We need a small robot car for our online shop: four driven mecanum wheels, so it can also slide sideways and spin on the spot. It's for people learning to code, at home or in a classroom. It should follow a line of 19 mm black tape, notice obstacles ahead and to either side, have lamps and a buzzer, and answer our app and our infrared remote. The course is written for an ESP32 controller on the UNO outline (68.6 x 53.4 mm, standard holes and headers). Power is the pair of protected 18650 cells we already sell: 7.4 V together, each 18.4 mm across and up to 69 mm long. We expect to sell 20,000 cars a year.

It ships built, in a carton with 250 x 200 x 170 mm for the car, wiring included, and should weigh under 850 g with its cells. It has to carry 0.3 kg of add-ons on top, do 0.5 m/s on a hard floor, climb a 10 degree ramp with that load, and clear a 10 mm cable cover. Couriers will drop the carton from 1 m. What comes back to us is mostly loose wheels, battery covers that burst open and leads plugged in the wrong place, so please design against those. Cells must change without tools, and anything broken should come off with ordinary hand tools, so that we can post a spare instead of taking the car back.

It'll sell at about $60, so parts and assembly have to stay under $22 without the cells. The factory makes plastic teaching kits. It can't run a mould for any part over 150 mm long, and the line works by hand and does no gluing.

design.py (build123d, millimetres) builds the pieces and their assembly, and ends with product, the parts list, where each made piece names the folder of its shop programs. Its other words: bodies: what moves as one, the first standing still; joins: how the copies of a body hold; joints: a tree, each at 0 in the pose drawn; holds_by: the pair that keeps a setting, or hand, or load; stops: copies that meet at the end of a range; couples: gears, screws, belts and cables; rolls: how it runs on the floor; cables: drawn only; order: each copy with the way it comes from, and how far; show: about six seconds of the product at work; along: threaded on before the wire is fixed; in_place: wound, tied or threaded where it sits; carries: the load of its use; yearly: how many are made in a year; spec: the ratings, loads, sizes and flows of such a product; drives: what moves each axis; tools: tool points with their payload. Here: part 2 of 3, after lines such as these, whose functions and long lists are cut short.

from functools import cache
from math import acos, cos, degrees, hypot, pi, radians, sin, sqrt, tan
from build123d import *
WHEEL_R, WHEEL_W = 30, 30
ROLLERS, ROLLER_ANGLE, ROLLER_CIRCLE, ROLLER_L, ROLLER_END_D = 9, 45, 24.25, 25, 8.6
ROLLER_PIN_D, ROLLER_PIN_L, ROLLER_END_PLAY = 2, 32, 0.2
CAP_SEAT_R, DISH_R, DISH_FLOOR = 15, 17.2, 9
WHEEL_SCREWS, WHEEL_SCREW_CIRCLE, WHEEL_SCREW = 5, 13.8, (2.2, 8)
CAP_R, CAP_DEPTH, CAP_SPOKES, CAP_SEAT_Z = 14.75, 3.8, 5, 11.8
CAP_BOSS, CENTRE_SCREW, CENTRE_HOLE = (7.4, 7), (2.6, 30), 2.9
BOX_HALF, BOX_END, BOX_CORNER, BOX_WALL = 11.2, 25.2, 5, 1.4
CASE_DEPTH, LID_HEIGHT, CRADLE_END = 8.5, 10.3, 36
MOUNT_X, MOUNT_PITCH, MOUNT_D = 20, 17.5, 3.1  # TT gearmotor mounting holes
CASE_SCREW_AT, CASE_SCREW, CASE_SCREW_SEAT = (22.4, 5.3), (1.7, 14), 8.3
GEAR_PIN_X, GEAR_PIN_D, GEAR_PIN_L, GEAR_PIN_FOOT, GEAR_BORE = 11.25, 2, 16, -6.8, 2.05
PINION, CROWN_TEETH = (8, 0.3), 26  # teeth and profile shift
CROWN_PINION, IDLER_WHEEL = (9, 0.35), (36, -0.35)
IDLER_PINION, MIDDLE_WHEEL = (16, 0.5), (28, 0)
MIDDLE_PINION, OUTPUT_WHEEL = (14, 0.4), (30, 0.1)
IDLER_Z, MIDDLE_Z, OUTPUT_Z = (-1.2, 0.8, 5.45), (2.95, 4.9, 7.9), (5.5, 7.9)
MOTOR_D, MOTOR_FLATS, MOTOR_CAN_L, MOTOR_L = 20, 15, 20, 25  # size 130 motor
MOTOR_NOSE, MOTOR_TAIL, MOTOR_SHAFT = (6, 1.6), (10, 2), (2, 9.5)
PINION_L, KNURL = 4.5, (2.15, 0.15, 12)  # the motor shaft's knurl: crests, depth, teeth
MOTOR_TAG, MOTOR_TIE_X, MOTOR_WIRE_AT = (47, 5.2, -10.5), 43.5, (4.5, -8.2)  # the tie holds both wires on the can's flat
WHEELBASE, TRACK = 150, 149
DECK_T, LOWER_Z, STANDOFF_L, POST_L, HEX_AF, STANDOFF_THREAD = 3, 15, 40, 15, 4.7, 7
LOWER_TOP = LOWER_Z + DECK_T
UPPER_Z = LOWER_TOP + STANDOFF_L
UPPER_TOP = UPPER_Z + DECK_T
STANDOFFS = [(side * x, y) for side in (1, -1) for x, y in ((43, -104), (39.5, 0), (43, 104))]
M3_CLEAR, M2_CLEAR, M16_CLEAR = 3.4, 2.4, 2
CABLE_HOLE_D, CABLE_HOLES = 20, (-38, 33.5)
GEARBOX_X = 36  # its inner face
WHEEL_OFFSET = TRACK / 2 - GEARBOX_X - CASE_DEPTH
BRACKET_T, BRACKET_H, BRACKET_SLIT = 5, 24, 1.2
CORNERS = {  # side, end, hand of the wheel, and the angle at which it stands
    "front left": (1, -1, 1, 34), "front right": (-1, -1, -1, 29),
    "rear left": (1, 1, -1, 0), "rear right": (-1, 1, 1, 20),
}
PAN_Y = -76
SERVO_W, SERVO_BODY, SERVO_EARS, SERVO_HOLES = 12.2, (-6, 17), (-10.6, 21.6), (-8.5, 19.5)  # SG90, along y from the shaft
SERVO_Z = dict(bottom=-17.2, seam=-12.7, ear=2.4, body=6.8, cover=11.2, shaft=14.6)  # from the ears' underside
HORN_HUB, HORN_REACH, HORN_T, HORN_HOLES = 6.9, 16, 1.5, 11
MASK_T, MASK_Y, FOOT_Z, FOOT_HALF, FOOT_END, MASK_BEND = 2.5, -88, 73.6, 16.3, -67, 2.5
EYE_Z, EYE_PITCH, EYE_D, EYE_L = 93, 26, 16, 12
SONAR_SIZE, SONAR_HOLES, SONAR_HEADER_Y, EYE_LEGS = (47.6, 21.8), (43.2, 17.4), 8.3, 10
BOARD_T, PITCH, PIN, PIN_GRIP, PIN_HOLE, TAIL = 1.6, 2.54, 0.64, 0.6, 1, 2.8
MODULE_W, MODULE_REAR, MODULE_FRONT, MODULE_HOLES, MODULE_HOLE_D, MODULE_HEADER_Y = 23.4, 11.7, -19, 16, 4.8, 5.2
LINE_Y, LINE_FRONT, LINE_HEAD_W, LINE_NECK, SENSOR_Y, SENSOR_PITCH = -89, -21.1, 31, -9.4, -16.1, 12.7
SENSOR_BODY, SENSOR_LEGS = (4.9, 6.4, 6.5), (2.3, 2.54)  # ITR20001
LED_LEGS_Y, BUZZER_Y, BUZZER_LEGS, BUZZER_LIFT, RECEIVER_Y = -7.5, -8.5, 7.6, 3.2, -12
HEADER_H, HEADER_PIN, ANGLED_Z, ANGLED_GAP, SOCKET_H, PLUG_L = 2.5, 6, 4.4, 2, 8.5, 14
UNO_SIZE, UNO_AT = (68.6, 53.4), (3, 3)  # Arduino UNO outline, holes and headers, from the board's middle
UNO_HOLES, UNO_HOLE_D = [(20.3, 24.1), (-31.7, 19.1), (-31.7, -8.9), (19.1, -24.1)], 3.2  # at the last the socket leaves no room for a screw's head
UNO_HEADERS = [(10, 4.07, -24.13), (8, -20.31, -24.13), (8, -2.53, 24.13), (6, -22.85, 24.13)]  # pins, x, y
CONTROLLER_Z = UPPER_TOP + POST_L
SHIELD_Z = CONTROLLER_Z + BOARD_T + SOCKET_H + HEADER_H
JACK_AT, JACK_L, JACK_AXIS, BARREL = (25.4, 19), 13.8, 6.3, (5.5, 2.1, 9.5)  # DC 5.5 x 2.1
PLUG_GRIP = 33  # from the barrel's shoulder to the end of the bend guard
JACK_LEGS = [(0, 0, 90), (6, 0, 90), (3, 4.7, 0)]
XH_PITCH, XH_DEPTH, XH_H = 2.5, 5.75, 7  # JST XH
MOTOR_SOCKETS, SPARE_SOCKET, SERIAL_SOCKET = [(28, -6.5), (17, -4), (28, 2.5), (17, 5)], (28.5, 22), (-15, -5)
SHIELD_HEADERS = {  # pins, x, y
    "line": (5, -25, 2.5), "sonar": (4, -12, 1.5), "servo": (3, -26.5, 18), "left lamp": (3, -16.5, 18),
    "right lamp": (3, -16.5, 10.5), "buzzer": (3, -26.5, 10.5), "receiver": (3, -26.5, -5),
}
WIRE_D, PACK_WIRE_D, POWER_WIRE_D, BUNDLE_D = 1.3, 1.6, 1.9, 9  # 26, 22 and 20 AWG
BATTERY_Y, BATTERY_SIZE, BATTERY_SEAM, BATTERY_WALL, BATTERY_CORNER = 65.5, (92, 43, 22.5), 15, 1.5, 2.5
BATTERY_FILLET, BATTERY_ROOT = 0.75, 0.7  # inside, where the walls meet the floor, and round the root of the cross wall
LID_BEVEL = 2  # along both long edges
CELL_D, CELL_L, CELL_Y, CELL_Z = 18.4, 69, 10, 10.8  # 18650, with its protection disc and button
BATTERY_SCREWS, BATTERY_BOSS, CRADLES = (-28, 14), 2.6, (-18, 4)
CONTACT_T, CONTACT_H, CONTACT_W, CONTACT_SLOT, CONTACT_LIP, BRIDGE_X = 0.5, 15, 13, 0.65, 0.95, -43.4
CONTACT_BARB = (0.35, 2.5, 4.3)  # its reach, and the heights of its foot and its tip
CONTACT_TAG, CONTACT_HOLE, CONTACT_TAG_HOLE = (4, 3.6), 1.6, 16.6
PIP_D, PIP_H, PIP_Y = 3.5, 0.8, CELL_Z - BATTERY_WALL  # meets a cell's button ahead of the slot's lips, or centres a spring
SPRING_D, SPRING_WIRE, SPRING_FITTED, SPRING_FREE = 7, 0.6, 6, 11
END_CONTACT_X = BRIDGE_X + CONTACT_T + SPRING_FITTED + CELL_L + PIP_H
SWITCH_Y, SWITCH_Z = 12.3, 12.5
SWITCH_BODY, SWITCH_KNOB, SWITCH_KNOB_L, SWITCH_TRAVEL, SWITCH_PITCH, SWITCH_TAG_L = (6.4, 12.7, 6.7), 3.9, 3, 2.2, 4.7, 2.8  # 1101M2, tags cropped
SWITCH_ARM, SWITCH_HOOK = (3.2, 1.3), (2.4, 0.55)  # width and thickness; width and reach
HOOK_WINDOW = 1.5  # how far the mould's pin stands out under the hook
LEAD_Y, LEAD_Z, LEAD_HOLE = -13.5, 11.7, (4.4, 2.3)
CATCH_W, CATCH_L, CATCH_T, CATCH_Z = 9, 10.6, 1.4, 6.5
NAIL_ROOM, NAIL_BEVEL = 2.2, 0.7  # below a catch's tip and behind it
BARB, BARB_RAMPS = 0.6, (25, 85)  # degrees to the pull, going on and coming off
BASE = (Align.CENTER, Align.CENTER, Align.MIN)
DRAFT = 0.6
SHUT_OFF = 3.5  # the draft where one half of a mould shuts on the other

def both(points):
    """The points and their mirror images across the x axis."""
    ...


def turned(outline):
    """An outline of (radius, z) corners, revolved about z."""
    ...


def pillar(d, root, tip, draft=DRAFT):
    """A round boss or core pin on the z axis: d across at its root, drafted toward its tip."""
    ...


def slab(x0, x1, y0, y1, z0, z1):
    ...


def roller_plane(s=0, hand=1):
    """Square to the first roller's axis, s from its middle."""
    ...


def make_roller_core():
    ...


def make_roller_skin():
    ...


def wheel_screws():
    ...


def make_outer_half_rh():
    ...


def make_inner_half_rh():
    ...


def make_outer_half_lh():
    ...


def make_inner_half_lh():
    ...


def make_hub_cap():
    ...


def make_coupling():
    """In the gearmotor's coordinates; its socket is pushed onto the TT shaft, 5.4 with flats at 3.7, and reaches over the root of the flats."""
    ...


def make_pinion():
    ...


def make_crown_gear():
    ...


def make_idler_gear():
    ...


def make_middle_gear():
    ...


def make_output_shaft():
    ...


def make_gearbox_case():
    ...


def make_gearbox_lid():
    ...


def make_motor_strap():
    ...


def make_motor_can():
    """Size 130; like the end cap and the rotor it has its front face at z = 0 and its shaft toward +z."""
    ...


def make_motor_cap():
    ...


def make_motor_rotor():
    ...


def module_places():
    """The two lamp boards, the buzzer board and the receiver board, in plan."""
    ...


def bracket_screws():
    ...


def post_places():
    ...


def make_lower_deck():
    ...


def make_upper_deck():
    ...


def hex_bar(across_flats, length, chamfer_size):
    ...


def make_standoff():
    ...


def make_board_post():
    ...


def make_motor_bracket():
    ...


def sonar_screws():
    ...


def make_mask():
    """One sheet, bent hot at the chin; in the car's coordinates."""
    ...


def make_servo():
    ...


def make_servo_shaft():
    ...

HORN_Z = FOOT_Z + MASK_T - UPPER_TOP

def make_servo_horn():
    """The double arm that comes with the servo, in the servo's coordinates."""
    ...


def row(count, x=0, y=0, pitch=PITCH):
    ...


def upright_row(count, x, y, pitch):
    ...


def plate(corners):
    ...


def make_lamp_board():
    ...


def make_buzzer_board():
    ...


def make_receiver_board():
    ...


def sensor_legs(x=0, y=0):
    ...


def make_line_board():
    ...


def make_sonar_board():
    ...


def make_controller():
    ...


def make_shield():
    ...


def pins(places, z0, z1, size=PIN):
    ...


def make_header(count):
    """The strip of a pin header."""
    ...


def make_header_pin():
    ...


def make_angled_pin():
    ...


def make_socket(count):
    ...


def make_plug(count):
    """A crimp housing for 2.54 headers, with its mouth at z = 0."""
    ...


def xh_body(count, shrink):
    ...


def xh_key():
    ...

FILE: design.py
def make_xh_socket(count):
    with BuildPart() as part:
        add(slab(*xh_body(count, 0), 0, XH_H))
        add([slab(*xh_body(count, 0.8), 2, XH_H), xh_key()], mode=Mode.SUBTRACT)
        add(pins(row(count, pitch=XH_PITCH), -TAIL, XH_H - 1))
    return part.part


def make_xh_plug():
    with BuildPart() as part:
        add([slab(*xh_body(2, 0.8), 2, XH_H + 2), xh_key(), slab(*xh_body(2, 0.2), XH_H + 1.8, XH_H + 2.6)])
        add(pins(row(2, pitch=XH_PITCH), 2, XH_H - 0.7, PIN_GRIP), mode=Mode.SUBTRACT)
    return part.part


def make_power_jack():
    """DC-005, its mouth toward +x; the origin is the centre pin's leg."""
    outside, inside, length = BARREL
    with BuildPart() as part:
        add([slab(JACK_L - 3.5, JACK_L, -4.5, 4.5, 0, 10.8), slab(-0.6, JACK_L, -4.5, 4.5, 0, JACK_AXIS)])
        with Locations(Plane.YZ * Pos(0, JACK_AXIS)):
            add(pillar(8, -0.6, JACK_L, 0))
            add(pillar(outside - 0.04, JACK_L, JACK_L - length + 1, 0), mode=Mode.SUBTRACT)
            add(pillar(inside, JACK_L - 1.5, JACK_L - length, 0))
        for x, y, angle in JACK_LEGS:
            with Locations(Pos(x, y, -TAIL) * Rot(0, 0, angle)):
                Box(2.2, 0.5, TAIL + 2, align=BASE)
    return part.part


def make_power_plug():
    outside, inside, length = BARREL
    grip = [(4.5, 0), (4.5, 17.5), (4.1, 19.5), (3.5, 22.5), (2.7, PLUG_GRIP)]
    with BuildPart() as part:
        add(turned([(inside / 2, -length), (outside / 2, -length), (outside / 2, 0), *grip, (0, PLUG_GRIP), (0, -1), (inside / 2, -1)]))
        with Locations(*[(0, 0, z) for z in (3.5, 6, 10.5, 13)]):
            Torus(4.4, 0.4)
        with Locations(*[(0, 0, z) for z in (23, 25.5, 28, 30.5)]):
            add(turned([(2.1, 0), (4, 0), (4, 1), (2.1, 1)]), mode=Mode.SUBTRACT)
    return part.part


def make_lamp():
    """A 5 mm LED with its legs bent, so that it lies and shines toward -y."""
    height, reach = 2.95, 2.5
    with BuildPart() as lens:
        add(turned([(0, 0), (2.9, 0), (2.9, 1), (2.5, 1), (2.5, 8.6), (0, 8.6)]))
        fillet(lens.edges().group_by(Axis.Z)[-1], 2.45)
    with BuildPart() as part:
        with Locations(Pos(0, -reach, height) * Rot(90, 0, 0)):
            add(lens.part)
        add(pins(row(2), -TAIL, height))
        add([slab(x - PIN / 2, x + PIN / 2, -reach, PIN / 2, height - PIN / 2, height + PIN / 2) for x, _ in row(2)])
    return part.part


def make_buzzer():
    top = BUZZER_LIFT + 8.6
    with BuildPart() as part:
        add(turned([(0, BUZZER_LIFT), (5.8, BUZZER_LIFT), (5.8, BUZZER_LIFT + 2.2), (6, BUZZER_LIFT + 2.2), (6, top - 0.3), (5.7, top), (1, top), (1, top - 2), (0, top - 2)]))
        add(pins(row(2, pitch=BUZZER_LEGS), -TAIL, BUZZER_LIFT))
    return part.part


def make_receiver():
    """VS1838B in its tin shield, looking toward -y."""
    with BuildPart() as part:
        add(slab(-3.4, 3.4, -0.8, 2.4, 1.8, 9.4))
        with Locations((0, -0.6, 6.2)):
            Sphere(2.1)
        add([slab(-0.4, 0.4, -2.8, -0.8, 3.6, 8.8), slab(-2.6, 2.6, -2.8, -0.8, 5.8, 6.6)])
        add(pins(row(3), -TAIL, 1.8))
    return part.part


def make_line_sensor():
    with BuildPart() as part:
        Box(*SENSOR_BODY, align=BASE)
        with Locations((0, 0, SENSOR_BODY[2])), GridLocations(1, 3, 1, 2):
            Hole(1.2, 1)
        add(pins(sensor_legs(), -TAIL, 0))
    return part.part


def make_transducer():
    r = EYE_D / 2
    with BuildPart() as part:
        add(turned([(0, 0), (r, 0), (r, EYE_L - 0.4), (r - 0.4, EYE_L), (r - 1.7, EYE_L), (r - 1.7, 4), (0, 4)]))
        add(turned([(0, 4), (1, 4), (1, 7.5), (3.4, 9.5), (3.2, 9.7), (0, 8)]))  # sound cone
        add(pins(upright_row(2, 0, 0, EYE_LEGS), -TAIL, 0))
    return part.part


def make_transducer_mesh():
    r = EYE_D / 2 - 1.7
    with BuildPart() as part:
        with BuildSketch(Plane.XY.offset(EYE_L - 0.9)):
            Circle(r)
            with Locations(*[p for p in GridLocations(1.2, 1.2, 9, 9).local_locations if p.position.length < r - 0.8]):
                Rectangle(0.9, 0.9, mode=Mode.SUBTRACT)
        extrude(amount=0.3)
    return part.part


# ---- Battery box: the switch is at +x ----
def battery_shell(open_z, shut_z):
    """A tray with its rim at open_z and its floor at shut_z."""
    length, width, _ = BATTERY_SIZE
    way = 1 if shut_z > open_z else -1
    with BuildPart() as part:
        with BuildSketch(Plane.XY.offset(open_z)):
            RectangleRounded(length, width, BATTERY_CORNER)
        extrude(amount=shut_z - open_z, taper=DRAFT)
        fillet(part.edges().group_by(Axis.Z)[-1 if way > 0 else 0], 1)
        with BuildSketch(Plane.XY.offset(open_z)):
            RectangleRounded(length - 2 * BATTERY_WALL, width - 2 * BATTERY_WALL, BATTERY_CORNER - BATTERY_WALL)
        extrude(amount=shut_z - open_z - way * BATTERY_WALL, taper=DRAFT, mode=Mode.SUBTRACT)
        fillet(part.edges(Select.LAST).group_by(Axis.Z)[-1 if way > 0 else 0], BATTERY_FILLET)
    return part.part


def rib(x0, x1, y0, y1, root, tip, draft=DRAFT):
    """A drafted block with these sizes at its tip."""
    with BuildPart() as part:
        with BuildSketch(Plane.XY.offset(tip)), Locations(((x0 + x1) / 2, (y0 + y1) / 2)):
            Rectangle(abs(x1 - x0), abs(y1 - y0))
        extrude(amount=root - tip, taper=-draft)
    return part.part


def cell_room(play):
    return [Pos(0, side * CELL_Y, CELL_Z) * Rot(0, 90, 0) * pillar(CELL_D + 2 * play, -BATTERY_SIZE[0] / 2, BATTERY_SIZE[0] / 2, 0) for side in (1, -1)]


def cradle(x, root, tip, play):
    across = BATTERY_SIZE[1] / 2 - BATTERY_WALL + 0.3
    return rib(x - 0.5, x + 0.5, -across, across, root, tip).cut(*cell_room(play))


SWITCH_X = BATTERY_SIZE[0] / 2 - BATTERY_WALL - 0.3 - SWITCH_BODY[0] / 2
HOOK_X, HOOK_Y, HOOK_Z = SWITCH_X - 1.5, SWITCH_Y - SWITCH_BODY[1] / 2 - 0.15, SWITCH_Z + SWITCH_BODY[2] / 2 + 0.1


def knob_notch():
    end, clear = BATTERY_SIZE[0] / 2, SWITCH_KNOB / 2 + 0.3
    half = clear + SWITCH_TRAVEL / 2
    return rib(end - 1.8, end + 0.5, SWITCH_Y - half, SWITCH_Y + half, BATTERY_SEAM, SWITCH_Z - clear, SHUT_OFF)


def lead_hole():
    """Closed all round, so that the tie on the lead takes a pull in any direction."""
    with BuildPart() as part:
        with BuildSketch(Plane.YZ.offset(BATTERY_SIZE[0] / 2 - BATTERY_WALL - 0.3)), Locations((LEAD_Y, LEAD_Z)):
            SlotOverall(*LEAD_HOLE, rotation=90)
        extrude(amount=2 * BATTERY_WALL)
    return part.part


def hook_block(width, y0, y1, root, tip, far_draft):
    """A block on the hook's centre line with these sizes at its tip; its sides lean as a shut-off does, and its face at y1 by far_draft."""
    with BuildPart() as part:
        for z in (root, tip):
            side, near, far = ((tip - z) * tan(radians(angle)) for angle in (SHUT_OFF, DRAFT, far_draft))
            with BuildSketch(Plane.XY.offset(z)), Locations((HOOK_X, y0 - near)):
                Rectangle(width + 2 * side, y1 - y0 + near + far, align=(Align.CENTER, Align.MIN))
        loft(ruled=True)
    return part.part


def hook_window():
    """The opening in the floor through which the mould forms the face of the switch's hook and the underside of its barb."""
    return hook_block(SWITCH_HOOK[0], HOOK_Y - 0.1, HOOK_Y + HOOK_WINDOW, 0, HOOK_Z, SHUT_OFF)


def make_battery_box():
    end, across = BATTERY_SIZE[0] / 2, BATTERY_SIZE[1] / 2 - BATTERY_WALL + 0.3
    floor, top = BATTERY_WALL - 0.2, BATTERY_SEAM - 0.5
    deep, wide, high = (v / 2 for v in SWITCH_BODY)
    slot = CONTACT_W / 2 + 0.15
    bridge, lip = CELL_Y + slot, slot - 1.2
    with BuildPart() as part:
        add(battery_shell(BATTERY_SEAM, 0))
        add([cradle(x, floor, 6.5, 0.05) for x in CRADLES])

        # two cross walls hold the contacts in slots, with a window to each cell
        add(rib(1 - end, BRIDGE_X + CONTACT_SLOT + CONTACT_LIP, -bridge - 1, bridge + 1, floor, top))
        add(rib(END_CONTACT_X + CONTACT_T - CONTACT_SLOT - CONTACT_LIP, END_CONTACT_X + CONTACT_T + 1.1, -across, across, floor, top))
        fillet([e for e in part.edges(Select.NEW) if e.center().Z < top - 0.1], BATTERY_ROOT)
        back = END_CONTACT_X + CONTACT_T
        cuts = [(BRIDGE_X, BRIDGE_X + CONTACT_SLOT, -bridge, bridge), (BRIDGE_X, BRIDGE_X + 3, 1.2 - bridge, bridge - 1.2)]
        for y in (CELL_Y, -CELL_Y):
            cuts += [(back - CONTACT_SLOT, back, y - slot, y + slot), (back - 3, back, y - lip, y + lip)]
        add([rib(*cut, BATTERY_SEAM, BATTERY_WALL) for cut in cuts], mode=Mode.SUBTRACT)

        with Locations(*[(x, 0, BATTERY_BOSS) for x in BATTERY_SCREWS]):
            add(pillar(9.4, -1.3, 0))
            CounterSinkHole(M3_CLEAR / 2, 3.4, counter_sink_angle=90)

        # the switch lies on a rib between a cheek and a hook; two ribs between its tags pass a push on the knob to the cross wall
        add(rib(SWITCH_X - deep + 1, end - 1, SWITCH_Y - 0.5, SWITCH_Y + 0.5, floor, SWITCH_Z - high))
        add(rib(SWITCH_X - deep + 1, end - 1, SWITCH_Y + wide + 0.15, across, floor, top))
        for stop, _ in row(2, SWITCH_Y, pitch=SWITCH_PITCH):
            add(rib(back + 0.6, SWITCH_X - deep - 0.15, stop - 0.6, stop + 0.6, floor, top))
        face, ledge, reach = HOOK_Y, HOOK_Z, SWITCH_HOOK[1]
        crest = ledge + 0.4 + reach / tan(radians(BARB_RAMPS[0]))
        add(hook_block(SWITCH_ARM[0], face - SWITCH_ARM[1], face - 0.1, floor, crest, DRAFT))
        with BuildSketch(Plane.YZ.offset(HOOK_X)):
            Polygon((face - 0.3, ledge), (face + reach, ledge), (face + reach, ledge + 0.4), (face - 0.1, crest), (face - 0.3, crest), align=None)
        extrude(amount=SWITCH_HOOK[0] / 2, both=True)
        add([knob_notch(), lead_hole(), hook_window()], mode=Mode.SUBTRACT)

        # a recess with a barb at each end takes the lid's catch, and leaves room below it for a fingernail
        seat, rise = end - CATCH_T - 0.1, BARB + 0.2
        on, off = (rise / tan(radians(angle)) for angle in BARB_RAMPS)
        for turn in (0, 180):
            with Locations(Rot(0, 0, turn)):
                add(rib(seat - 1.1, end - 1, -CATCH_W / 2 - 1, CATCH_W / 2 + 1, floor, BATTERY_SEAM))
                add(slab(seat, end + 1, -CATCH_W / 2 - 0.2, CATCH_W / 2 + 0.2, BATTERY_SEAM - CATCH_L - NAIL_ROOM, BATTERY_SEAM), mode=Mode.SUBTRACT)
            with BuildSketch(Plane.XZ.rotated((0, 0, turn))):
                Polygon((seat, CATCH_Z), (seat + rise, CATCH_Z + off), (seat + rise, CATCH_Z + off + 0.4), (seat, CATCH_Z + off + 0.4 + on), align=None)
            extrude(amount=2, both=True)
    return part.part


def make_battery_lid():
    end, edge, height = BATTERY_SIZE[0] / 2, BATTERY_SIZE[1] / 2, BATTERY_SIZE[2]
    ceiling, lean = height - BATTERY_WALL + 0.2, CATCH_L * tan(radians(DRAFT))
    with BuildPart() as part:
        add(battery_shell(BATTERY_SEAM, height))
        for inset, reach, mode in ((BATTERY_WALL - 0.3, end - 1, Mode.ADD), (-0.1, end, Mode.SUBTRACT)):  # the bevels, backed from inside
            with BuildSketch(Plane.YZ):
                y, z = edge - inset, height - inset
                for side in (1, -1):
                    corners = [(side * y, z), (side * (y - LID_BEVEL), z), (side * y, z - LID_BEVEL)]
                    Polygon(*corners[::side], align=None)
            extrude(amount=reach, both=True, mode=mode)
        add([cradle(x, ceiling, height - 4.5, 0.35) for x in CRADLES])
        # ribs keep the contacts and the switch down
        for side in (1, -1):
            for y in (side * (CELL_Y + shoulder) for shoulder in (CONTACT_W / 2 - 2, 2 - CONTACT_W / 2)):
                for x0, x1 in ((1 - end, BRIDGE_X + CONTACT_SLOT + CONTACT_LIP), (END_CONTACT_X - CONTACT_LIP, END_CONTACT_X + 1.5)):
                    add(rib(x0, x1, y - 0.5, y + 0.5, ceiling, BATTERY_WALL + CONTACT_H + 0.3))
        add(rib(SWITCH_X - 2, end - 1, SWITCH_Y - 0.5, SWITCH_Y + 0.5, ceiling, SWITCH_Z + SWITCH_BODY[2] / 2 + 0.2))
        for turn in (0, 180):
            with Locations(Rot(0, 0, turn)):
                add(rib(end - CATCH_T + lean, end - lean, lean - CATCH_W / 2, CATCH_W / 2 - lean, BATTERY_SEAM, BATTERY_SEAM - CATCH_L))
                add(slab(end - CATCH_T, end, -2.2, 2.2, CATCH_Z - 0.1, CATCH_Z + 2.6), mode=Mode.SUBTRACT)
        tips = part.edges().group_by(Axis.Z)[0].filter_by(Axis.Y)
        chamfer([e for e in tips if abs(e.center().X) < end - CATCH_T / 2], NAIL_BEVEL)
        with BuildSketch(Plane.XY.offset(height)), Locations((-end + 12, 0)):
            RegularPolygon(5, 3, rotation=180)  # thumb rest
        extrude(amount=-0.3, mode=Mode.SUBTRACT)
    return part.part


def pip(face):
    """The cone that an emboss raises on the strip's face at this height."""
    return turned([(0, face), (PIP_D / 2 + PIP_H, face), (PIP_D / 2, face + PIP_H), (0, face + PIP_H)])


def barbed_edge(half):
    """The corners up a contact's side, with the barb that bites into the end of its slot."""
    reach, foot, tip = CONTACT_BARB
    return [(half, 0, 1), (half, foot, 0.5), (half + reach, tip, 0.3), (half, tip + reach, 0.3), (half, CONTACT_H, 1)]


def bridge_contact_corners():
    return barbed_edge(CELL_Y + CONTACT_W / 2)


def make_bridge_contact():
    """Joins the two cells; it lies flat, with its foot on y = 0."""
    with BuildPart() as part:
        with BuildSketch():
            add(plate(bridge_contact_corners()))
            with Locations((0, CONTACT_H / 2)):
                Circle(CONTACT_HOLE, mode=Mode.SUBTRACT)
        extrude(amount=CONTACT_T)
        with Locations(*row(2, y=PIP_Y, pitch=2 * CELL_Y)):
            add(pip(CONTACT_T))
            add(pip(0), mode=Mode.SUBTRACT)
    return part.part


def end_contact_corners():
    tag, top = CONTACT_TAG[0] / 2, CONTACT_H + CONTACT_TAG[1]
    return [*barbed_edge(CONTACT_W / 2), (tag, CONTACT_H, 0.5), (tag, top, 1)]


def make_end_contact():
    with BuildPart() as part:
        with BuildSketch():
            add(plate(end_contact_corners()))
            with Locations((0, CONTACT_TAG_HOLE)):
                Circle(CONTACT_HOLE / 2, mode=Mode.SUBTRACT)  # for the wire
        extrude(amount=CONTACT_T)
        with Locations((0, PIP_Y)):
            add(pip(CONTACT_T))
            add(pip(0), mode=Mode.SUBTRACT)
    return part.part


def make_contact_spring():
    with BuildPart() as part:
        Cylinder(SPRING_D / 2, SPRING_FITTED, align=BASE)
        Hole(SPRING_D / 2 - SPRING_WIRE)
    return part.part


def make_switch():
    deep = SWITCH_BODY[0] / 2
    with BuildPart() as part:
        Box(*SWITCH_BODY)
        Box(3.2, 6 + SWITCH_TRAVEL, 5, mode=Mode.SUBTRACT)
        reach = (SWITCH_KNOB + SWITCH_TRAVEL) / 2 + 0.1
        add(slab(0, deep, -reach, reach, -SWITCH_KNOB / 2 - 0.05, SWITCH_KNOB / 2 + 0.05), mode=Mode.SUBTRACT)
        add([slab(-deep - SWITCH_TAG_L, -deep, y - 0.4, y + 0.4, -0.65, 0.65) for y, _ in row(3, pitch=SWITCH_PITCH)])  # solder tags
    return part.part


def make_switch_slider():
    with BuildPart() as part:
        Box(3.1, 6, 4.9)
        add(slab(0, SWITCH_BODY[0] / 2 + SWITCH_KNOB_L, -SWITCH_KNOB / 2, SWITCH_KNOB / 2, -SWITCH_KNOB / 2, SWITCH_KNOB / 2))
    return part.part


def make_cell():
    r = CELL_D / 2
    return turned([(0, 0), (r - 0.4, 0), (r, 0.5), (r, CELL_L - 1.7), (r - 0.4, CELL_L - 1.2), (3.3, CELL_L - 1.2), (3.3, CELL_L), (0, CELL_L)])


def make_cable_tie(d, tail=3):
    r = d / 2
    with BuildPart() as part:
        Cylinder(r + 0.8, 2.5)
        add([slab(-1.6, 1.6, r, r + 3.2, -2, 2), slab(1.6, 1.6 + tail, r + 1.4, r + 2.2, -1.2, 1.2)])
        Hole(r)
    return part.part


# ---- Standard parts ----
PAN_HEADS = {1.6: (3.2, 1.3), 2: (4, 1.6), 3: (5.6, 2.4)}
NUTS = {1.6: (3.2, 1.3), 2: (4, 1.6), 3: (5.5, 2.4)}


def cross_recess(d, top):
    with BuildPart() as part:
        with BuildSketch(Plane.XY.offset(top)):
            Rectangle(1.1 * d, 0.26 * d)
            Rectangle(0.26 * d, 1.1 * d)
        extrude(amount=-0.5 * d)
        add(turned([(0, top - 0.5 * d), (0.2 * d, top - 0.5 * d), (0.53 * d, top), (0, top)]), mode=Mode.INTERSECT)
    return part.part


def pan_screw(d, length, head, point):
    across, high = head
    with BuildPart() as part:
        with BuildSketch(Plane.XZ):
            with BuildLine():
                Polyline((0.28 * across, high), (0, high), (0, -length), (point[0], -length), (d / 2, point[1] - length), (d / 2, 0), (across / 2, 0), (across / 2, 0.42 * high))
                RadiusArc((across / 2, 0.42 * high), (0.28 * across, high), -0.7 * high)
            make_face()
        revolve(axis=Axis.Z)
        add(cross_recess(d, high), mode=Mode.SUBTRACT)
    return part.part


def make_screw(d, length):
    return pan_screw(d, length, PAN_HEADS[d], (0.38 * d, 0.12 * d))


def make_tapping_screw(d, length):
    return pan_screw(d, length, (1.9 * d, 0.83 * d), (0.1 * d, 0.8 * d))


def make_countersunk_screw():
    with BuildPart() as part:
        add(turned([(0, -8), (1.2, -8), (1.5, -7.7), (1.5, -1.86), (3.36, 0), (0, 0)]))
        with BuildSketch():
            RegularPolygon(1, 6, major_radius=False)
        extrude(amount=-1.3, mode=Mode.SUBTRACT)
    return part.part


def make_nut(d):
    with BuildPart() as part:
        add(hex_bar(*NUTS[d], 0.14 * NUTS[d][1]))
        Hole(d / 2)
    return part.part


def make_pin(d, length):
    with BuildPart() as part:
        Cylinder(d / 2, length, align=BASE)
        chamfer(part.edges().filter_by(GeomType.CIRCLE), 0.2)
    return part.part


# ---- Where things stand ----
OUTPUT_TO_MIDDLE, MIDDLE_TO_IDLER = -OUTPUT_WHEEL[0] / MIDDLE_PINION[0], -MIDDLE_WHEEL[0] / IDLER_PINION[0]
IDLER_TO_CROWN, CROWN_TO_MOTOR = -IDLER_WHEEL[0] / CROWN_PINION[0], CROWN_TEETH / PINION[0]  # 48.75 : 1 in all
FLIP = Rot(180, 0, 0)
MOTOR = Plane((BOX_END, 0, 0), x_dir=(0, -1, 0), z_dir=(-1, 0, 0)).location  # in the gearbox; its tags point to -z
SERVO = Pos(0, PAN_Y, UPPER_TOP)
SONAR = Plane((0, MASK_Y + MASK_T, EYE_Z), x_dir=(-1, 0, 0), z_dir=(0, 1, 0)).location
LINE, CONTROLLER, SHIELD = Pos(0, LINE_Y, LOWER_TOP), Pos(*UNO_AT, CONTROLLER_Z), Pos(*UNO_AT, SHIELD_Z)
MODULES = [Pos(0, 0, UPPER_TOP) * place for place in module_places()]
BATTERY = Pos(0, BATTERY_Y, UPPER_TOP)
SWITCH = BATTERY * Pos(SWITCH_X, SWITCH_Y, SWITCH_Z)
LEAD_GRIP = BATTERY * Plane((BATTERY_SIZE[0] / 2 - BATTERY_WALL - 2.3, LEAD_Y, LEAD_Z), x_dir=(0, 0, -1), z_dir=(1, 0, 0)).location
JACK = CONTROLLER * Pos(*JACK_AT, BOARD_T)
POWER_PLUG = JACK * Pos(JACK_L + 1, 0, JACK_AXIS) * Rot(0, 90, 0)
GEARBOXES = [
    Plane((side * (GEARBOX_X + CASE_DEPTH), end * WHEELBASE / 2, WHEEL_R), x_dir=(0, -end, 0), z_dir=(side, 0, 0)).location
    for side, end, *_ in CORNERS.values()
]
HANDS, ANGLES = [c[2] for c in CORNERS.values()], [c[3] for c in CORNERS.values()]
SHAFTS = [box * Rot(0, 0, angle) for box, angle in zip(GEARBOXES, ANGLES)]
WHEELS = [shaft * Pos(0, 0, WHEEL_OFFSET) for shaft in SHAFTS]
ROLLER_PLACES = [wheel * Rot(0, 0, 360 / ROLLERS * k) * roller_plane(0, hand).location for wheel, hand in zip(WHEELS, HANDS) for k in range(ROLLERS)]


def geared(axis, ratio):
    """The places of one gear of the four trains, turned to mesh with its wheel."""
    return [box * axis * Rot(0, 0, angle * ratio) for box, angle in zip(GEARBOXES, ANGLES)]


def on_top(board, x, y):
    return board * Pos(x, y, BOARD_T)


def plug_on_angled(header):
    return header * Pos(0, ANGLED_GAP, ANGLED_Z) * Rot(-90, 0, 0)


def pin_places(headers):
    return [place * Pos(x, y) for count, place in headers for x, y in row(count)]


def upright(x, y, z):
    """For a flat piece that stands across the battery box, with its thickness toward +x."""
    return BATTERY * Plane((x, y, z), x_dir=(0, 1, 0), z_dir=(1, 0, 0)).location


def spot(place, *point):
    return (place * Pos(*point)).position


def way(place, *direction):
    return spot(place, *direction) - place.position


MODULE_HEADERS = [on_top(board, 0, MODULE_HEADER_Y) for board in MODULES]
LINE_HEADER, SONAR_HEADER = on_top(LINE, 0, MODULE_HEADER_Y), on_top(SONAR, 0, SONAR_HEADER_Y)
ANGLED_HEADERS = [*((3, place) for place in MODULE_HEADERS), (4, SONAR_HEADER), (5, LINE_HEADER)]  # pins and place
TOP_HEADERS = [(count, on_top(SHIELD, x, y)) for count, x, y in SHIELD_HEADERS.values()]
STRAIGHT_HEADERS = TOP_HEADERS + [(count, SHIELD * Pos(x, y) * FLIP) for count, x, y in UNO_HEADERS]
HEADERS = ANGLED_HEADERS + STRAIGHT_HEADERS
PLUGS = [(count, plug_on_angled(place)) for count, place in ANGLED_HEADERS] + [(count, place * Pos(0, 0, HEADER_H)) for count, place in TOP_HEADERS]
MODULE_SCREWS = [board * Pos(x, y) for board in MODULES for x, y in row(2, pitch=MODULE_HOLES)]
LINE_SCREWS = [LINE * Pos(x, y) for x, y in row(2, pitch=MODULE_HOLES)]
EYES = [SONAR * Pos(x, y) * FLIP for x, y in row(2, pitch=EYE_PITCH)]
MOTOR_PLUGS = [on_top(SHIELD, x, y) for x, y in MOTOR_SOCKETS]

# ---- Leads ----
LOOP = [  # the tied bundle, and how far its leads fan out
    ((-12, -66, 131), 0), ((-30, -64, 132.5), 1.5), ((-49, -57, 134), 1.3), ((-61, -42, 135), 0),
    ((-58, -22, 142), 1.8), ((-44, -4, 146), 2), ((-28, 6, 143), 1.6), ((-19, 11, 132.5), 0),
]
TIES = {0: 0, 3: 180, 7: 90}  # the loop's point, and the turn of the tie's head


def loop_frame(k):
    """Along the bundle at its point k (z), with x as nearly up as may be."""
    before, after = (Vector(LOOP[max(k - 1, 0)][0]), Vector(LOOP[min(k + 1, len(LOOP) - 1)][0]))
    along = (after - before).normalized()
    return Plane(LOOP[k][0], x_dir=Vector(0, 0, 1) - along * along.Z, z_dir=along).location


def lane(depth, fan):
    return [spot(loop_frame(k), fan * spread, depth * 1.4, 0) for k, (_, spread) in enumerate(LOOP)]


def headings(path):
    return [((b - a).normalized() + (c - b).normalized()).normalized() for a, b, c in zip(path, path[1:], path[2:])]


def lead(colours, start, points, end, d=WIRE_D, body="chassis", held=0):
    """Wires side by side, pin 1 to pin 1; None stands for a wire that takes another way.

    start and end: a place whose x runs across the pins and whose z points out, and the pins' pitch. held: a straight length before start, under a tie.
    """
    (first, first_pitch), (last, last_pitch) = start, end
    wires = [(n - (len(colours) - 1) / 2, colour) for n, colour in enumerate(colours) if colour]
    middle = sum(pin for pin, _ in wires) / len(wires)
    path = [spot(first, middle * first_pitch, 0, 0), *map(Vector, points), spot(last, middle * last_pitch, 0, 0)]
    ahead, across = [way(first, 0, 0, 1), *headings(path), way(last, 0, 0, -1)], [way(first, first_pitch, 0, 0)]
    for before, p, t in zip(path, path[1:-1], ahead[1:]):
        flat = Vector(0, 0, 1) if p.Z > SHIELD_Z + 35 and abs(t.Z) < 0.6 else across[-1]  # on edge in the loop, else untwisted
        side = (flat - t * t.dot(flat)).normalized() * max(d, across[-1].length - 0.12 * (p - before).length)
        across.append(side if side.dot(across[-1]) >= 0 else -side)
    across.append(way(last, last_pitch, 0, 0))
    if across[-1].dot(across[-2]) < 0:  # half a twist before the plug
        across[-2] = max((ahead[-2].cross(across[-2]) * hand for hand in (1, -1)), key=across[-1].dot)
    stations = [(path[0] - ahead[0] * held, across[0], ahead[0])] * (held > 0) + list(zip(path, across, ahead))
    return [
        {"d": d, "finish": f"{colour} plastic", "through": [["chassis" if k else body, list(p + s * (pin - middle)), list(t)] for k, (p, s, t) in enumerate(stations)]}
        for pin, colour in wires
    ]


def from_plug(plug):
    return plug * Pos(0, 0, PLUG_L), PITCH


def to_shield(name):
    _, x, y = SHIELD_HEADERS[name]
    return from_plug(on_top(SHIELD, x, y) * Pos(0, 0, HEADER_H))


def looped(name, colours, header, rise, depth, fan, body="chassis"):
    end, out = to_shield(name), lane(depth, fan)
    drop = (end[0].position * 2 + out[-1] + way(loop_frame(len(LOOP) - 1), 0, 0, 9)) / 3 + Vector(0, 0, 4)
    return lead(colours, from_plug(plug_on_angled(header)), [*rise, *out, drop], end, body=body)


def motor_lead(k):
    (side, end, *_), plug, box = list(CORNERS.values())[k], MOTOR_PLUGS[k], GEARBOXES[k]
    x, y, top = plug.position.X, plug.position.Y, plug.position.Z + XH_H + 2.6
    past_tie, hole = MOTOR_TIE_X - 1.3, CABLE_HOLES[end > 0] + 4
    start = box * Plane((past_tie, 0, MOTOR_WIRE_AT[1]), x_dir=(0, 1, 0), z_dir=(-1, 0, 0)).location, 2 * MOTOR_WIRE_AT[0]
    below = [(side * 34.2, end * 36.8, 29.9), (side * 28, end * 38.8, 30.8), (side * 18, end * 38.5, 39.5 - end), (side * 8.5, hole, 51.5)]
    above = [(side * 5, hole, UPPER_TOP), (side * 5 + 2, hole + (end < 0) * 3, 80), (x - 16, end * 27 + 3, 103), (x - 4, y + end * 7, top + 11)]
    return lead(["red", "black"], start, below + above, (plug * Pos(0, 0, XH_H + 2.6), XH_PITCH), held=MOTOR_TAG[0] - past_tie)


def wire(colour, *points):
    """One wire inside the battery box, in its coordinates."""
    path = [spot(BATTERY, *p) for p in points]
    ahead = [(path[1] - path[0]).normalized(), *headings(path), (path[-1] - path[-2]).normalized()]
    return {"d": PACK_WIRE_D, "finish": f"{colour} plastic", "through": [["chassis", list(p), list(t)] for p, t in zip(path, ahead)]}

def battery_leads():
    tag_x, tag_z = END_CONTACT_X + CONTACT_T, BATTERY_WALL + CONTACT_TAG_HOLE
    switch_x = SWITCH_X - SWITCH_BODY[0] / 2 - SWITCH_TAG_L + 0.8
    outside = [(51, 52, 72.8), (56.3, 49.8, 73.1), (58.5, 44.5, 73.2), (56.3, 39.2, 72.8), (50, 36.5, 71.5), (40, 33, 68), (33, 24, 64.5), (42, 13, 64), (60, 10, 65.5), (76.5, 10.5, 69), (83.2, 12.2, 71.2), (86, 16.2, 76.5), (83.2, 20.3, 81.8)]
    twin = lead(["black"] * 2, (LEAD_GRIP * Pos(0, 0, 4), POWER_WIRE_D), outside, (POWER_PLUG * Pos(0, 0, PLUG_GRIP), POWER_WIRE_D), POWER_WIRE_D, held=5.3)
    upper, lower = (tuple(spot(BATTERY.inverse(), *core["through"][0][1])) for core in twin)
    return [
        wire("red", (tag_x, -CELL_Y, tag_z), (35.9, -7.5, 18.8), (36.9, -1, 19.6), (36.7, 7, 19.3), (36.1, 11, 16.8), (switch_x, SWITCH_Y, SWITCH_Z + 0.6)),
        wire("red", (switch_x, SWITCH_Y - SWITCH_PITCH - 0.4, SWITCH_Z), (35.8, 0, 11.6), (35.8, -7.5, 10.9), (37.4, -11.6, 10.7), lower),
        wire("black", (tag_x, CELL_Y, tag_z), (35, 7, 17.4), (35.7, 0, 15.6), (35.8, -7.5, 13.6), (37.4, -11.6, 12.8), upper),
        *twin,
    ]


def line_lead():
    """Its five wires part between the decks, and meet again above them."""
    start, end = from_plug(plug_on_angled(LINE_HEADER)), to_shield("line")
    ways = {
        ("blue", None, None, None, None): [(-10, -61.5, 23.3), (-20, -61.5, 22.3), (-29, -65, 24.5), (-33, -66, 33), (-31.5, -64.5, 41.5), (-25, -56, 48), (-11, -44, 53.5), (-7.5, -39, UPPER_TOP)],
        (None, "white", "grey", None, None): [(-1.5, -58, 26), (2, -47, 38), (4, -42, UPPER_TOP)],
        (None, None, None, "black", "red"): [(1.5, -59, 25), (-6, -50, 31), (-10, -46, 42), (-9.5, -45.5, 50), (-5, -42, UPPER_TOP)],
    }
    above = [(0, -34, 85), (-9, -29, 108), (-17, -15, 119), (-21.5, -1, 117)]
    return [w for (colours, below), shift in zip(ways.items(), (-2.6, -0.6, 2)) for w in lead(colours, start, below + [(x + shift, y, z) for x, y, z in above], end)]


def leads():
    three = ["blue", "red", "black"]
    servo_exit = SERVO * Pos(0, SERVO_BODY[0] + 1, SERVO_Z["seam"] - 0.8) * Rot(90, 0, 0)
    servo_way = [(0, -84.1, 46.2), (0, -85.4, 43.1), (0, -84.2, 40.1), (0, -81, 38.6), (0, -77, 38.8), (0, -60, 40.5), (-1, -48, 48), (-0.5, -45.5, UPPER_TOP), (-10, -40, 84), (-28, -40, 111), (-47, -48, 126)]
    servo_way += [spot(loop_frame(3), -2.4, 0, 0), (-57, -28, 133), (-47, -11, 127), (-29, 13, 116)]
    return [
        *battery_leads(), *line_lead(),
        *[w for k in range(len(CORNERS)) for w in motor_lead(k)],
        *lead(["#f0a010", "red", "#4a2a1a"], (servo_exit, WIRE_D), servo_way, to_shield("servo")),
        *looped("sonar", ["white", "grey", "purple", "blue"], SONAR_HEADER, [(-2.5, -76.5, 125.5)], 0, -1.6, "head"),
        *looped("left lamp", three, MODULE_HEADERS[0], [(27, -65, 71), (20, -54, 72.5), (14, -45, 78), (16, -40, 94), (14, -46, 113), (3, -59, 127)], -2, 0),
        *looped("right lamp", three, MODULE_HEADERS[1], [(-27, -65, 71), (-21, -52, 77), (-14, -43, 89), (0, -40, 104), (8, -48, 118), (1, -61, 128)], -1, 1.8),
        *looped("buzzer", three, MODULE_HEADERS[2], [(-9, -52, 69), (-3, -46, 75), (6, -38, 92), (13, -36, 112), (14, -43, 124), (3, -56, 131)], 2, 0.6),
        *looped("receiver", three, MODULE_HEADERS[3], [(9.4, -52.6, 68), (6.6, -46.8, 68.5), (9.4, -41, 69.5), (17, -38.6, 71), (29, -41, 77), (33, -42, 90), (25, -44, 107), (17, -48, 119), (4, -58, 129)], 1, -0.8),
    ]


if __name__ == "__main__":
    standoff, post, bracket = make_standoff(), make_board_post(), make_motor_bracket()
    case, lid, strap = make_gearbox_case(), make_gearbox_lid(), make_motor_strap()
    can, cap, rotor, pinion = make_motor_can(), make_motor_cap(), make_motor_rotor(), make_pinion()
    crown, idler, middle, shaft = make_crown_gear(), make_idler_gear(), make_middle_gear(), make_output_shaft()
    halves = {1: (make_outer_half_rh(), make_inner_half_rh()), -1: (make_outer_half_lh(), make_inner_half_lh())}
    core, skin, coupling, hub_cap = make_roller_core(), make_roller_skin(), make_coupling(), make_hub_cap()
    gear_pin, roller_pin = make_pin(GEAR_PIN_D, GEAR_PIN_L), make_pin(ROLLER_PIN_D, ROLLER_PIN_L)
    case_screw, wheel_screw, centre_screw = (make_tapping_screw(*size) for size in (CASE_SCREW, WHEEL_SCREW, CENTRE_SCREW))
    m3 = {length: make_screw(3, length) for length in (8, 30)}
    m2x10, m16x6, countersunk = make_screw(2, 10), make_screw(1.6, 6), make_countersunk_screw()
    nut = {d: make_nut(d) for d in NUTS}
    header, plug = {n: make_header(n) for n in (3, 4, 5, 6, 8, 10)}, {n: make_plug(n) for n in (3, 4, 5)}
    header_pin, angled_pin = make_header_pin(), make_angled_pin()
    socket, xh_socket, xh_plug = {n: make_socket(n) for n in (6, 8, 10)}, make_xh_socket(2), make_xh_plug()
    lamp_board, lamp, sensor, transducer, gauze = make_lamp_board(), make_lamp(), make_line_sensor(), make_transducer(), make_transducer_mesh()
    contact, spring, cell = make_end_contact(), make_contact_spring(), make_cell()
    tie, motor_tie = make_cable_tie(BUNDLE_D), make_cable_tie(MOTOR_D)

    to_crown = OUTPUT_TO_MIDDLE * MIDDLE_TO_IDLER * IDLER_TO_CROWN
    rotors = geared(MOTOR, -to_crown * CROWN_TO_MOTOR)
    mounts = [box * Pos(x, y) for box in GEARBOXES for x, y in both([(MOUNT_X, MOUNT_PITCH / 2)])]
    brackets = [Pos(side * (GEARBOX_X - BRACKET_T / 2), end * (WHEELBASE / 2 - MOUNT_X), LOWER_TOP) * Rot(0, 0, 90) for side, end, *_ in CORNERS.values()]
    under_deck, on_board = Pos(0, 0, -DECK_T) * FLIP, Pos(0, 0, BOARD_T)

    assembly = Compound(children=[
        Pos(0, 0, LOWER_Z) * make_lower_deck(),  # Lower deck-1
        Pos(0, 0, UPPER_Z) * make_upper_deck(),  # Upper deck-1
        *[Pos(x, y, LOWER_TOP) * standoff for x, y in STANDOFFS],  # Standoff
        *[place * m3[8] for x, y in STANDOFFS for place in (Pos(x, y, LOWER_Z) * FLIP, Pos(x, y, UPPER_TOP))],  # Deck screw

        *[place * bracket for place in brackets],  # Motor bracket
        *[Pos(x, y, LOWER_Z) * FLIP * m3[8] for x, y in bracket_screws()],  # Bracket screw
        *[place * Pos(0, 0, LID_HEIGHT) * m3[30] for place in mounts],  # Motor bolt
        *[place * Pos(0, 0, -CASE_DEPTH - BRACKET_T) * FLIP * nut[3] for place in mounts],  # Motor nut
        *[box * case for box in GEARBOXES],  # Gearbox case
        *[box * lid for box in GEARBOXES],  # Gearbox lid
        *[box * Pos(x, y, CASE_SCREW_SEAT) * case_screw for box in GEARBOXES for x, y in both([CASE_SCREW_AT])],  # Case screw
        *[box * Pos(GEAR_PIN_X, 0, GEAR_PIN_FOOT) * gear_pin for box in GEARBOXES],  # Gear pin
        *[box * strap for box in GEARBOXES],  # Motor strap
        *[box * MOTOR * can for box in GEARBOXES],  # Motor can
        *[box * MOTOR * cap for box in GEARBOXES],  # Motor end cap
        *[Pos(spot(box, MOTOR_TIE_X, 0, 0)) * Rot(90, 0, 0) * motor_tie for box in GEARBOXES],  # Motor tie
        *[place * rotor for place in rotors],  # Motor rotor
        *[place * Pos(0, 0, MOTOR_SHAFT[1] - PINION_L) * pinion for place in rotors],  # Pinion
        *[place * crown for place in geared(Pos(GEAR_PIN_X, 0), to_crown)],  # Crown gear
        *[place * idler for place in geared(Pos(), OUTPUT_TO_MIDDLE * MIDDLE_TO_IDLER)],  # Idler gear
        *[place * middle for place in geared(Pos(GEAR_PIN_X, 0), OUTPUT_TO_MIDDLE)],  # Middle gear
        *[place * shaft for place in SHAFTS],  # Output shaft

        *[place * coupling for place in SHAFTS],  # Coupling
        *[wheel * halves[1][0] for wheel, hand in zip(WHEELS, HANDS) if hand > 0],  # Outer half RH
        *[wheel * halves[-1][0] for wheel, hand in zip(WHEELS, HANDS) if hand < 0],  # Outer half LH
        *[wheel * FLIP * halves[1][1] for wheel, hand in zip(WHEELS, HANDS) if hand > 0],  # Inner half RH
        *[wheel * FLIP * halves[-1][1] for wheel, hand in zip(WHEELS, HANDS) if hand < 0],  # Inner half LH
        *[place * core for place in ROLLER_PLACES],  # Roller core
        *[place * skin for place in ROLLER_PLACES],  # Roller skin
        *[place * Pos(0, 0, -ROLLER_PIN_L / 2) * roller_pin for place in ROLLER_PLACES],  # Roller pin
        *[wheel * FLIP * Pos(x, y, DISH_FLOOR) * wheel_screw for wheel in WHEELS for x, y in wheel_screws()],  # Wheel screw
        *[wheel * hub_cap for wheel in WHEELS],  # Hub cap
        *[wheel * Pos(0, 0, CAP_SEAT_Z) * centre_screw for wheel in WHEELS],  # Centre screw

        SERVO * make_servo(),  # Servo-1
        SERVO * make_servo_shaft(),  # Servo shaft-1
        *[SERVO * Pos(0, y, SERVO_Z["ear"]) * m2x10 for y in SERVO_HOLES],  # Servo screw
        *[SERVO * Pos(0, y, -DECK_T) * FLIP * nut[2] for y in SERVO_HOLES],  # Servo nut
        SERVO * make_servo_horn(),  # Servo horn-1
        SERVO * Pos(0, 0, HORN_Z + HORN_T) * make_screw(2, 6),  # Horn screw-1
        Pos() * make_mask(),  # Mask-1
        *[Pos(x, PAN_Y, FOOT_Z) * FLIP * m16x6 for x in (HORN_HOLES, -HORN_HOLES)],  # Foot screw
        *[SERVO * Pos(x, 0, HORN_Z + HORN_T) * nut[1.6] for x in (HORN_HOLES, -HORN_HOLES)],  # Foot nut
        SONAR * make_sonar_board(),  # Sonar board-1
        *[eye * transducer for eye in EYES],  # Transducer
        *[eye * gauze for eye in EYES],  # Transducer gauze
        *[SONAR * Pos(x, y, -MASK_T) * FLIP * m16x6 for x, y in sonar_screws()],  # Sonar screw
        *[on_top(SONAR, x, y) * nut[1.6] for x, y in sonar_screws()],  # Sonar nut

        LINE * make_line_board(),  # Line board-1
        *[LINE * Pos(x, y) * FLIP * sensor for x, y in row(3, y=SENSOR_Y, pitch=SENSOR_PITCH)],  # Line sensor
        *[place * on_board * m3[8] for place in LINE_SCREWS],  # Line screw
        *[place * under_deck * nut[3] for place in LINE_SCREWS],  # Line nut
        *[board * lamp_board for board in MODULES[:2]],  # Lamp board
        *[on_top(board, 0, LED_LEGS_Y) * lamp for board in MODULES[:2]],  # Lamp
        MODULES[2] * make_buzzer_board(),  # Buzzer board-1
        on_top(MODULES[2], 0, BUZZER_Y) * make_buzzer(),  # Buzzer-1
        MODULES[3] * make_receiver_board(),  # Receiver board-1
        on_top(MODULES[3], 0, RECEIVER_Y) * make_receiver(),  # Receiver-1
        *[place * on_board * m3[8] for place in MODULE_SCREWS],  # Module screw
        *[place * under_deck * nut[3] for place in MODULE_SCREWS],  # Module nut

        *[Pos(x, y, UPPER_TOP) * post for x, y in post_places()],  # Board post
        *[Pos(x, y, UPPER_Z) * FLIP * m3[8] for x, y in post_places()],  # Post screw
        CONTROLLER * make_controller(),  # Controller-1
        *[on_top(CONTROLLER, x, y) * m3[8] for x, y in UNO_HOLES[:3]],  # Board screw
        JACK * make_power_jack(),  # Power jack-1
        on_top(CONTROLLER, *UNO_HEADERS[0][1:]) * socket[10],  # Socket 10-1
        *[on_top(CONTROLLER, x, y) * socket[8] for _, x, y in UNO_HEADERS[1:3]],  # Socket 8
        on_top(CONTROLLER, *UNO_HEADERS[3][1:]) * socket[6],  # Socket 6-1
        SHIELD * make_shield(),  # Shield-1
        *[place * xh_socket for place in MOTOR_PLUGS + [on_top(SHIELD, *SPARE_SOCKET)]],  # Motor socket
        on_top(SHIELD, *SERIAL_SOCKET) * make_xh_socket(4),  # Serial socket-1
        *[place * header[3] for count, place in HEADERS if count == 3],  # Header 3
        *[place * header[4] for count, place in HEADERS if count == 4],  # Header 4
        *[place * header[5] for count, place in HEADERS if count == 5],  # Header 5
        *[place * header[6] for count, place in HEADERS if count == 6],  # Header 6
        *[place * header[8] for count, place in HEADERS if count == 8],  # Header 8
        *[place * header[10] for count, place in HEADERS if count == 10],  # Header 10
        *[place * angled_pin for place in pin_places(ANGLED_HEADERS)],  # Angled pin
        *[place * header_pin for place in pin_places(STRAIGHT_HEADERS)],  # Header pin
        *[place * plug[3] for count, place in PLUGS if count == 3],  # Plug 3
        *[place * plug[4] for count, place in PLUGS if count == 4],  # Plug 4
        *[place * plug[5] for count, place in PLUGS if count == 5],  # Plug 5
        *[place * xh_plug for place in MOTOR_PLUGS],  # Motor plug
        POWER_PLUG * make_power_plug(),  # Power plug-1
        *[loop_frame(k) * Rot(0, 0, turn) * tie for k, turn in TIES.items()],  # Cable tie

        BATTERY * make_battery_box(),  # Battery box-1
        BATTERY * make_battery_lid(),  # Battery lid-1
        *[BATTERY * Pos(x, 0, BATTERY_BOSS - 0.04) * countersunk for x in BATTERY_SCREWS],  # Battery screw
        *[BATTERY * Pos(x, 0, -DECK_T) * FLIP * nut[3] for x in BATTERY_SCREWS],  # Battery nut
        upright(BRIDGE_X, 0, BATTERY_WALL) * make_bridge_contact(),  # Bridge contact-1
        *[upright(END_CONTACT_X + CONTACT_T, y, BATTERY_WALL) * Rot(0, 180, 0) * contact for y in (-CELL_Y, CELL_Y)],  # End contact
        *[upright(x, y, CELL_Z) * spring for x, y in ((BRIDGE_X + CONTACT_T, -CELL_Y), (END_CONTACT_X - SPRING_FITTED, CELL_Y))],  # Contact spring
        upright(END_CONTACT_X - PIP_H - CELL_L, -CELL_Y, CELL_Z) * cell,  # Cell-1
        upright(END_CONTACT_X - SPRING_FITTED, CELL_Y, CELL_Z) * FLIP * cell,  # Cell-2
        SWITCH * make_switch(),  # Switch-1
        SWITCH * Pos(0, -SWITCH_TRAVEL / 2) * make_switch_slider(),  # Switch slider-1
        LEAD_GRIP * make_cable_tie(2 * POWER_WIRE_D + 0.1, 0.8),  # Lead tie-1
    ])


# ---- The product ----
UP, DOWN = [0, 0, 1], [0, 0, -1]
YELLOW, GEARBOX_YELLOW, BLACK, WHITE, BLUE = "#f8c410 plastic", "#f0dc30 plastic", "black plastic", "white plastic", "#1878d8 plastic"


def copies(name, *numbers):
    return [f"{name}-{n}" for n in numbers]


def batch(name, size, k=0):
    """The k-th set of so many copies."""
    return copies(name, *range(k * size + 1, (k + 1) * size + 1))


def made(name, material, finish, **more):
    return {name: {"folder": name.lower().replace(" ", "_"), "material": material, "finish": finish, **more}}


def bought(name, what, finish, grams, material="PA6", **more):
    return {name: {"bought": what, "finish": finish, "material": material, "grams": grams, **more}}


def standard(what, *names):
    return {name: {"bought": what} for name in names}


def thread(d, pitch, start, end):
    return {"male": False, "d": d, "pitch": pitch, "from": list(start), "to": list(end)}


def put(names, direction=None, travel=20):
    names = [names] if isinstance(names, str) else names
    return {"put": names, "from": list(direction), "travel": travel} if direction else {"put": names}


def group(name, *steps):
    return {"group": name, "steps": list(steps)}


def hinge(name, on, place, **more):
    return {"name": name, "type": "hinge", "on": on, "moves": name, "at": list(place.position), "axis": list(way(place, 0, 0, 1)), **more}


def wheel_halves(k):
    hand, number = "RH" if HANDS[k] > 0 else "LH", HANDS[: k + 1].count(HANDS[k])
    return f"Outer half {hand}-{number}", f"Inner half {hand}-{number}"


def wheel_drive(k, corner):
    """Bodies, joints, gear meshes and assembly steps of one corner."""
    n, box, (outer, inner) = k + 1, GEARBOXES[k], wheel_halves(k)
    out, inward = way(box, 0, 0, 1), way(box, 0, 0, -1)
    wheel, middle, idler, crown, rotor = (f"{corner} {part}" for part in ("wheel", "middle gear", "idler", "crown", "rotor"))
    rollers = {f"{corner} roller {r + 1}": k * ROLLERS + r + 1 for r in range(ROLLERS)}
    along = {r: way(ROLLER_PLACES[r - 1], 0, 0, -1) for r in rollers.values()}
    return dict(
        bodies={
            wheel: [f"Output shaft-{n}", f"Coupling-{n}", outer, inner, f"Hub cap-{n}", f"Centre screw-{n}", *batch("Roller pin", ROLLERS, k), *batch("Wheel screw", WHEEL_SCREWS, k)],
            middle: [f"Middle gear-{n}"], idler: [f"Idler gear-{n}"], crown: [f"Crown gear-{n}"], rotor: [f"Motor rotor-{n}", f"Pinion-{n}"],
            **{name: [f"Roller core-{r}", f"Roller skin-{r}"] for name, r in rollers.items()},
        },
        joints=[
            hinge(wheel, "chassis", box), hinge(middle, "chassis", box * Pos(GEAR_PIN_X, 0, MIDDLE_Z[1])), hinge(idler, "chassis", box),
            hinge(crown, "chassis", box * Pos(GEAR_PIN_X, 0)), hinge(rotor, "chassis", box * MOTOR * FLIP),
            *[hinge(name, wheel, ROLLER_PLACES[r - 1]) for name, r in rollers.items()],
        ],
        couples=[
            {"follows": middle, "drive": wheel, "ratio": OUTPUT_TO_MIDDLE, "between": [f"Middle gear-{n}", f"Output shaft-{n}"]},
            {"follows": idler, "drive": middle, "ratio": MIDDLE_TO_IDLER, "between": [f"Idler gear-{n}", f"Middle gear-{n}"]},
            {"follows": crown, "drive": idler, "ratio": IDLER_TO_CROWN, "between": [f"Crown gear-{n}", f"Idler gear-{n}"]},
            {"follows": rotor, "drive": crown, "ratio": CROWN_TO_MOTOR, "between": [f"Pinion-{n}", f"Crown gear-{n}"]},
        ],
        joins=[
            [f"Coupling-{n}", f"Output shaft-{n}", "press"], [f"Motor tie-{n}", f"Motor can-{n}", "tie"],
            *[join for r in rollers.values() for join in ([f"Roller skin-{r}", f"Roller core-{r}", "overmould"], [f"Roller pin-{r}", outer, "press"])],
        ],
        # The gearmotor's own figures at 6 V; its rail is regulated down to a pack of 6.9 V.
        drive={"joint": wheel, "by": [f"Gearbox case-{n}", f"Output shaft-{n}"], "rated": 0.03, "peak": 0.08, "speed": 1200},
        tyre=[wheel, *batch("Roller skin", ROLLERS, k)],
        gearmotor=[
            # The wires are soldered to the tags before the tie
            group(
                f"{corner} gearmotor", put([*(f"{name}-{n}" for name in GEARMOTOR if name != "Case screw"), *batch("Case screw", 2, k)]),
                {"put": [f"Motor tie-{n}"], "in_place": "tied"},
                put(f"Motor bracket-{n}", inward), put(batch("Motor bolt", 2, k), out, 35), put(batch("Motor nut", 2, k), inward, 12),
            ),
            put(f"@{corner} gearmotor", UP, 30), put(batch("Bracket screw", 2, k), DOWN, 12),
        ],
        wheel=[
            # The skin is moulded over the core, not slid on
            *[group(name, put(f"Roller core-{r}"), put(f"Roller skin-{r}", along[r], 35)) for name, r in rollers.items()],
            # The pins are pressed into the outer half and stand there; each roller slides down its pin, and the inner half closes over the tips.
            group(
                wheel, put(outer), *[put(f"Roller pin-{r}", along[r], 10) for r in rollers.values()], *[put(f"@{name}", along[r], 32) for name, r in rollers.items()],
                put(inner, inward, 25), put(batch("Wheel screw", WHEEL_SCREWS, k), inward),
            ),
            put(f"Coupling-{n}", out, 12), put(f"@{wheel}", out, 25), put(f"Hub cap-{n}", out, 12), put(f"Centre screw-{n}", out, 35),
        ],
    )


GEARMOTOR = {  # what the bought unit holds, 29 g in all: finish, grams and material; the can's grams include the magnets and the armature
    "Gearbox case": (GEARBOX_YELLOW, 3.8, "ABS"), "Gearbox lid": (GEARBOX_YELLOW, 4, "ABS"), "Case screw": ("zinc steel", 0.3, "cold-heading steel C10C"), "Motor strap": ("clear", 0.4, "PP"),
    "Motor can": ("zinc steel", 14.5, "steel DC01"), "Motor end cap": (BLACK, 1.5, "PA6"), "Motor rotor": ("steel", 0.9, "steel C45"), "Gear pin": ("steel", 0.4, "steel C45"),
    "Pinion": (WHITE, 0.1, "acetal (POM)"), "Crown gear": (WHITE, 0.3, "PA6"), "Idler gear": (WHITE, 0.8, "acetal (POM)"), "Middle gear": (WHITE, 0.5, "PA6"), "Output shaft": (WHITE, 1.6, "acetal (POM)"),
}
DRIVES = [wheel_drive(k, corner) for k, corner in enumerate(CORNERS)]
MODULE_BOARDS = ["Lamp board-1", "Lamp board-2", "Buzzer board-1", "Receiver board-1"]
HEADER_BOARDS = MODULE_BOARDS + ["Sonar board-1", "Line board-1"] + ["Shield-1"] * len(STRAIGHT_HEADERS)


def header_unit(k):
    """Header k: its strip, its pins, and the plug or socket on them."""
    count, angled = HEADERS[k][0], k < len(ANGLED_HEADERS)
    number = [n for n, _ in HEADERS[: k + 1]].count(count)
    first = sum(n for n, _ in HEADERS[0 if angled else len(ANGLED_HEADERS) : k]) + 1
    legs = copies("Angled pin" if angled else "Header pin", *range(first, first + count))
    return f"Header {count}-{number}", legs, f"{'Plug' if k < len(PLUGS) else 'Socket'} {count}-{number}"


def header_steps(board):
    units = [(header_unit(k), HEADERS[k][1]) for k, name in enumerate(HEADER_BOARDS) if name == board]
    return [put([strip, *legs], way(place, 0, 0, 1), 8) for (strip, legs, _), place in units]


SOLDERED = {  # each board's other parts with legs, and the side that they come from
    "Line board-1": (batch("Line sensor", 3), DOWN),
    **{board: ([part], UP) for board, part in zip(MODULE_BOARDS, ("Lamp-1", "Lamp-2", "Buzzer-1", "Receiver-1"))},
    "Controller-1": (["Power jack-1", "Socket 10-1", *batch("Socket 8", 2), "Socket 6-1"], UP),
    "Shield-1": ([*batch("Motor socket", 5), "Serial socket-1"], UP),
}
HEADER_UNITS = [header_unit(k) for k in range(len(HEADERS))]
SONAR_STRIP, SONAR_PINS, _ = HEADER_UNITS[HEADER_BOARDS.index("Sonar board-1")]
PLUGGED = [*((mate, leg) for _, legs, mate in HEADER_UNITS for leg in legs), *zip(batch("Motor plug", 4), batch("Motor socket", 4)), ("Power plug-1", "Power jack-1")]
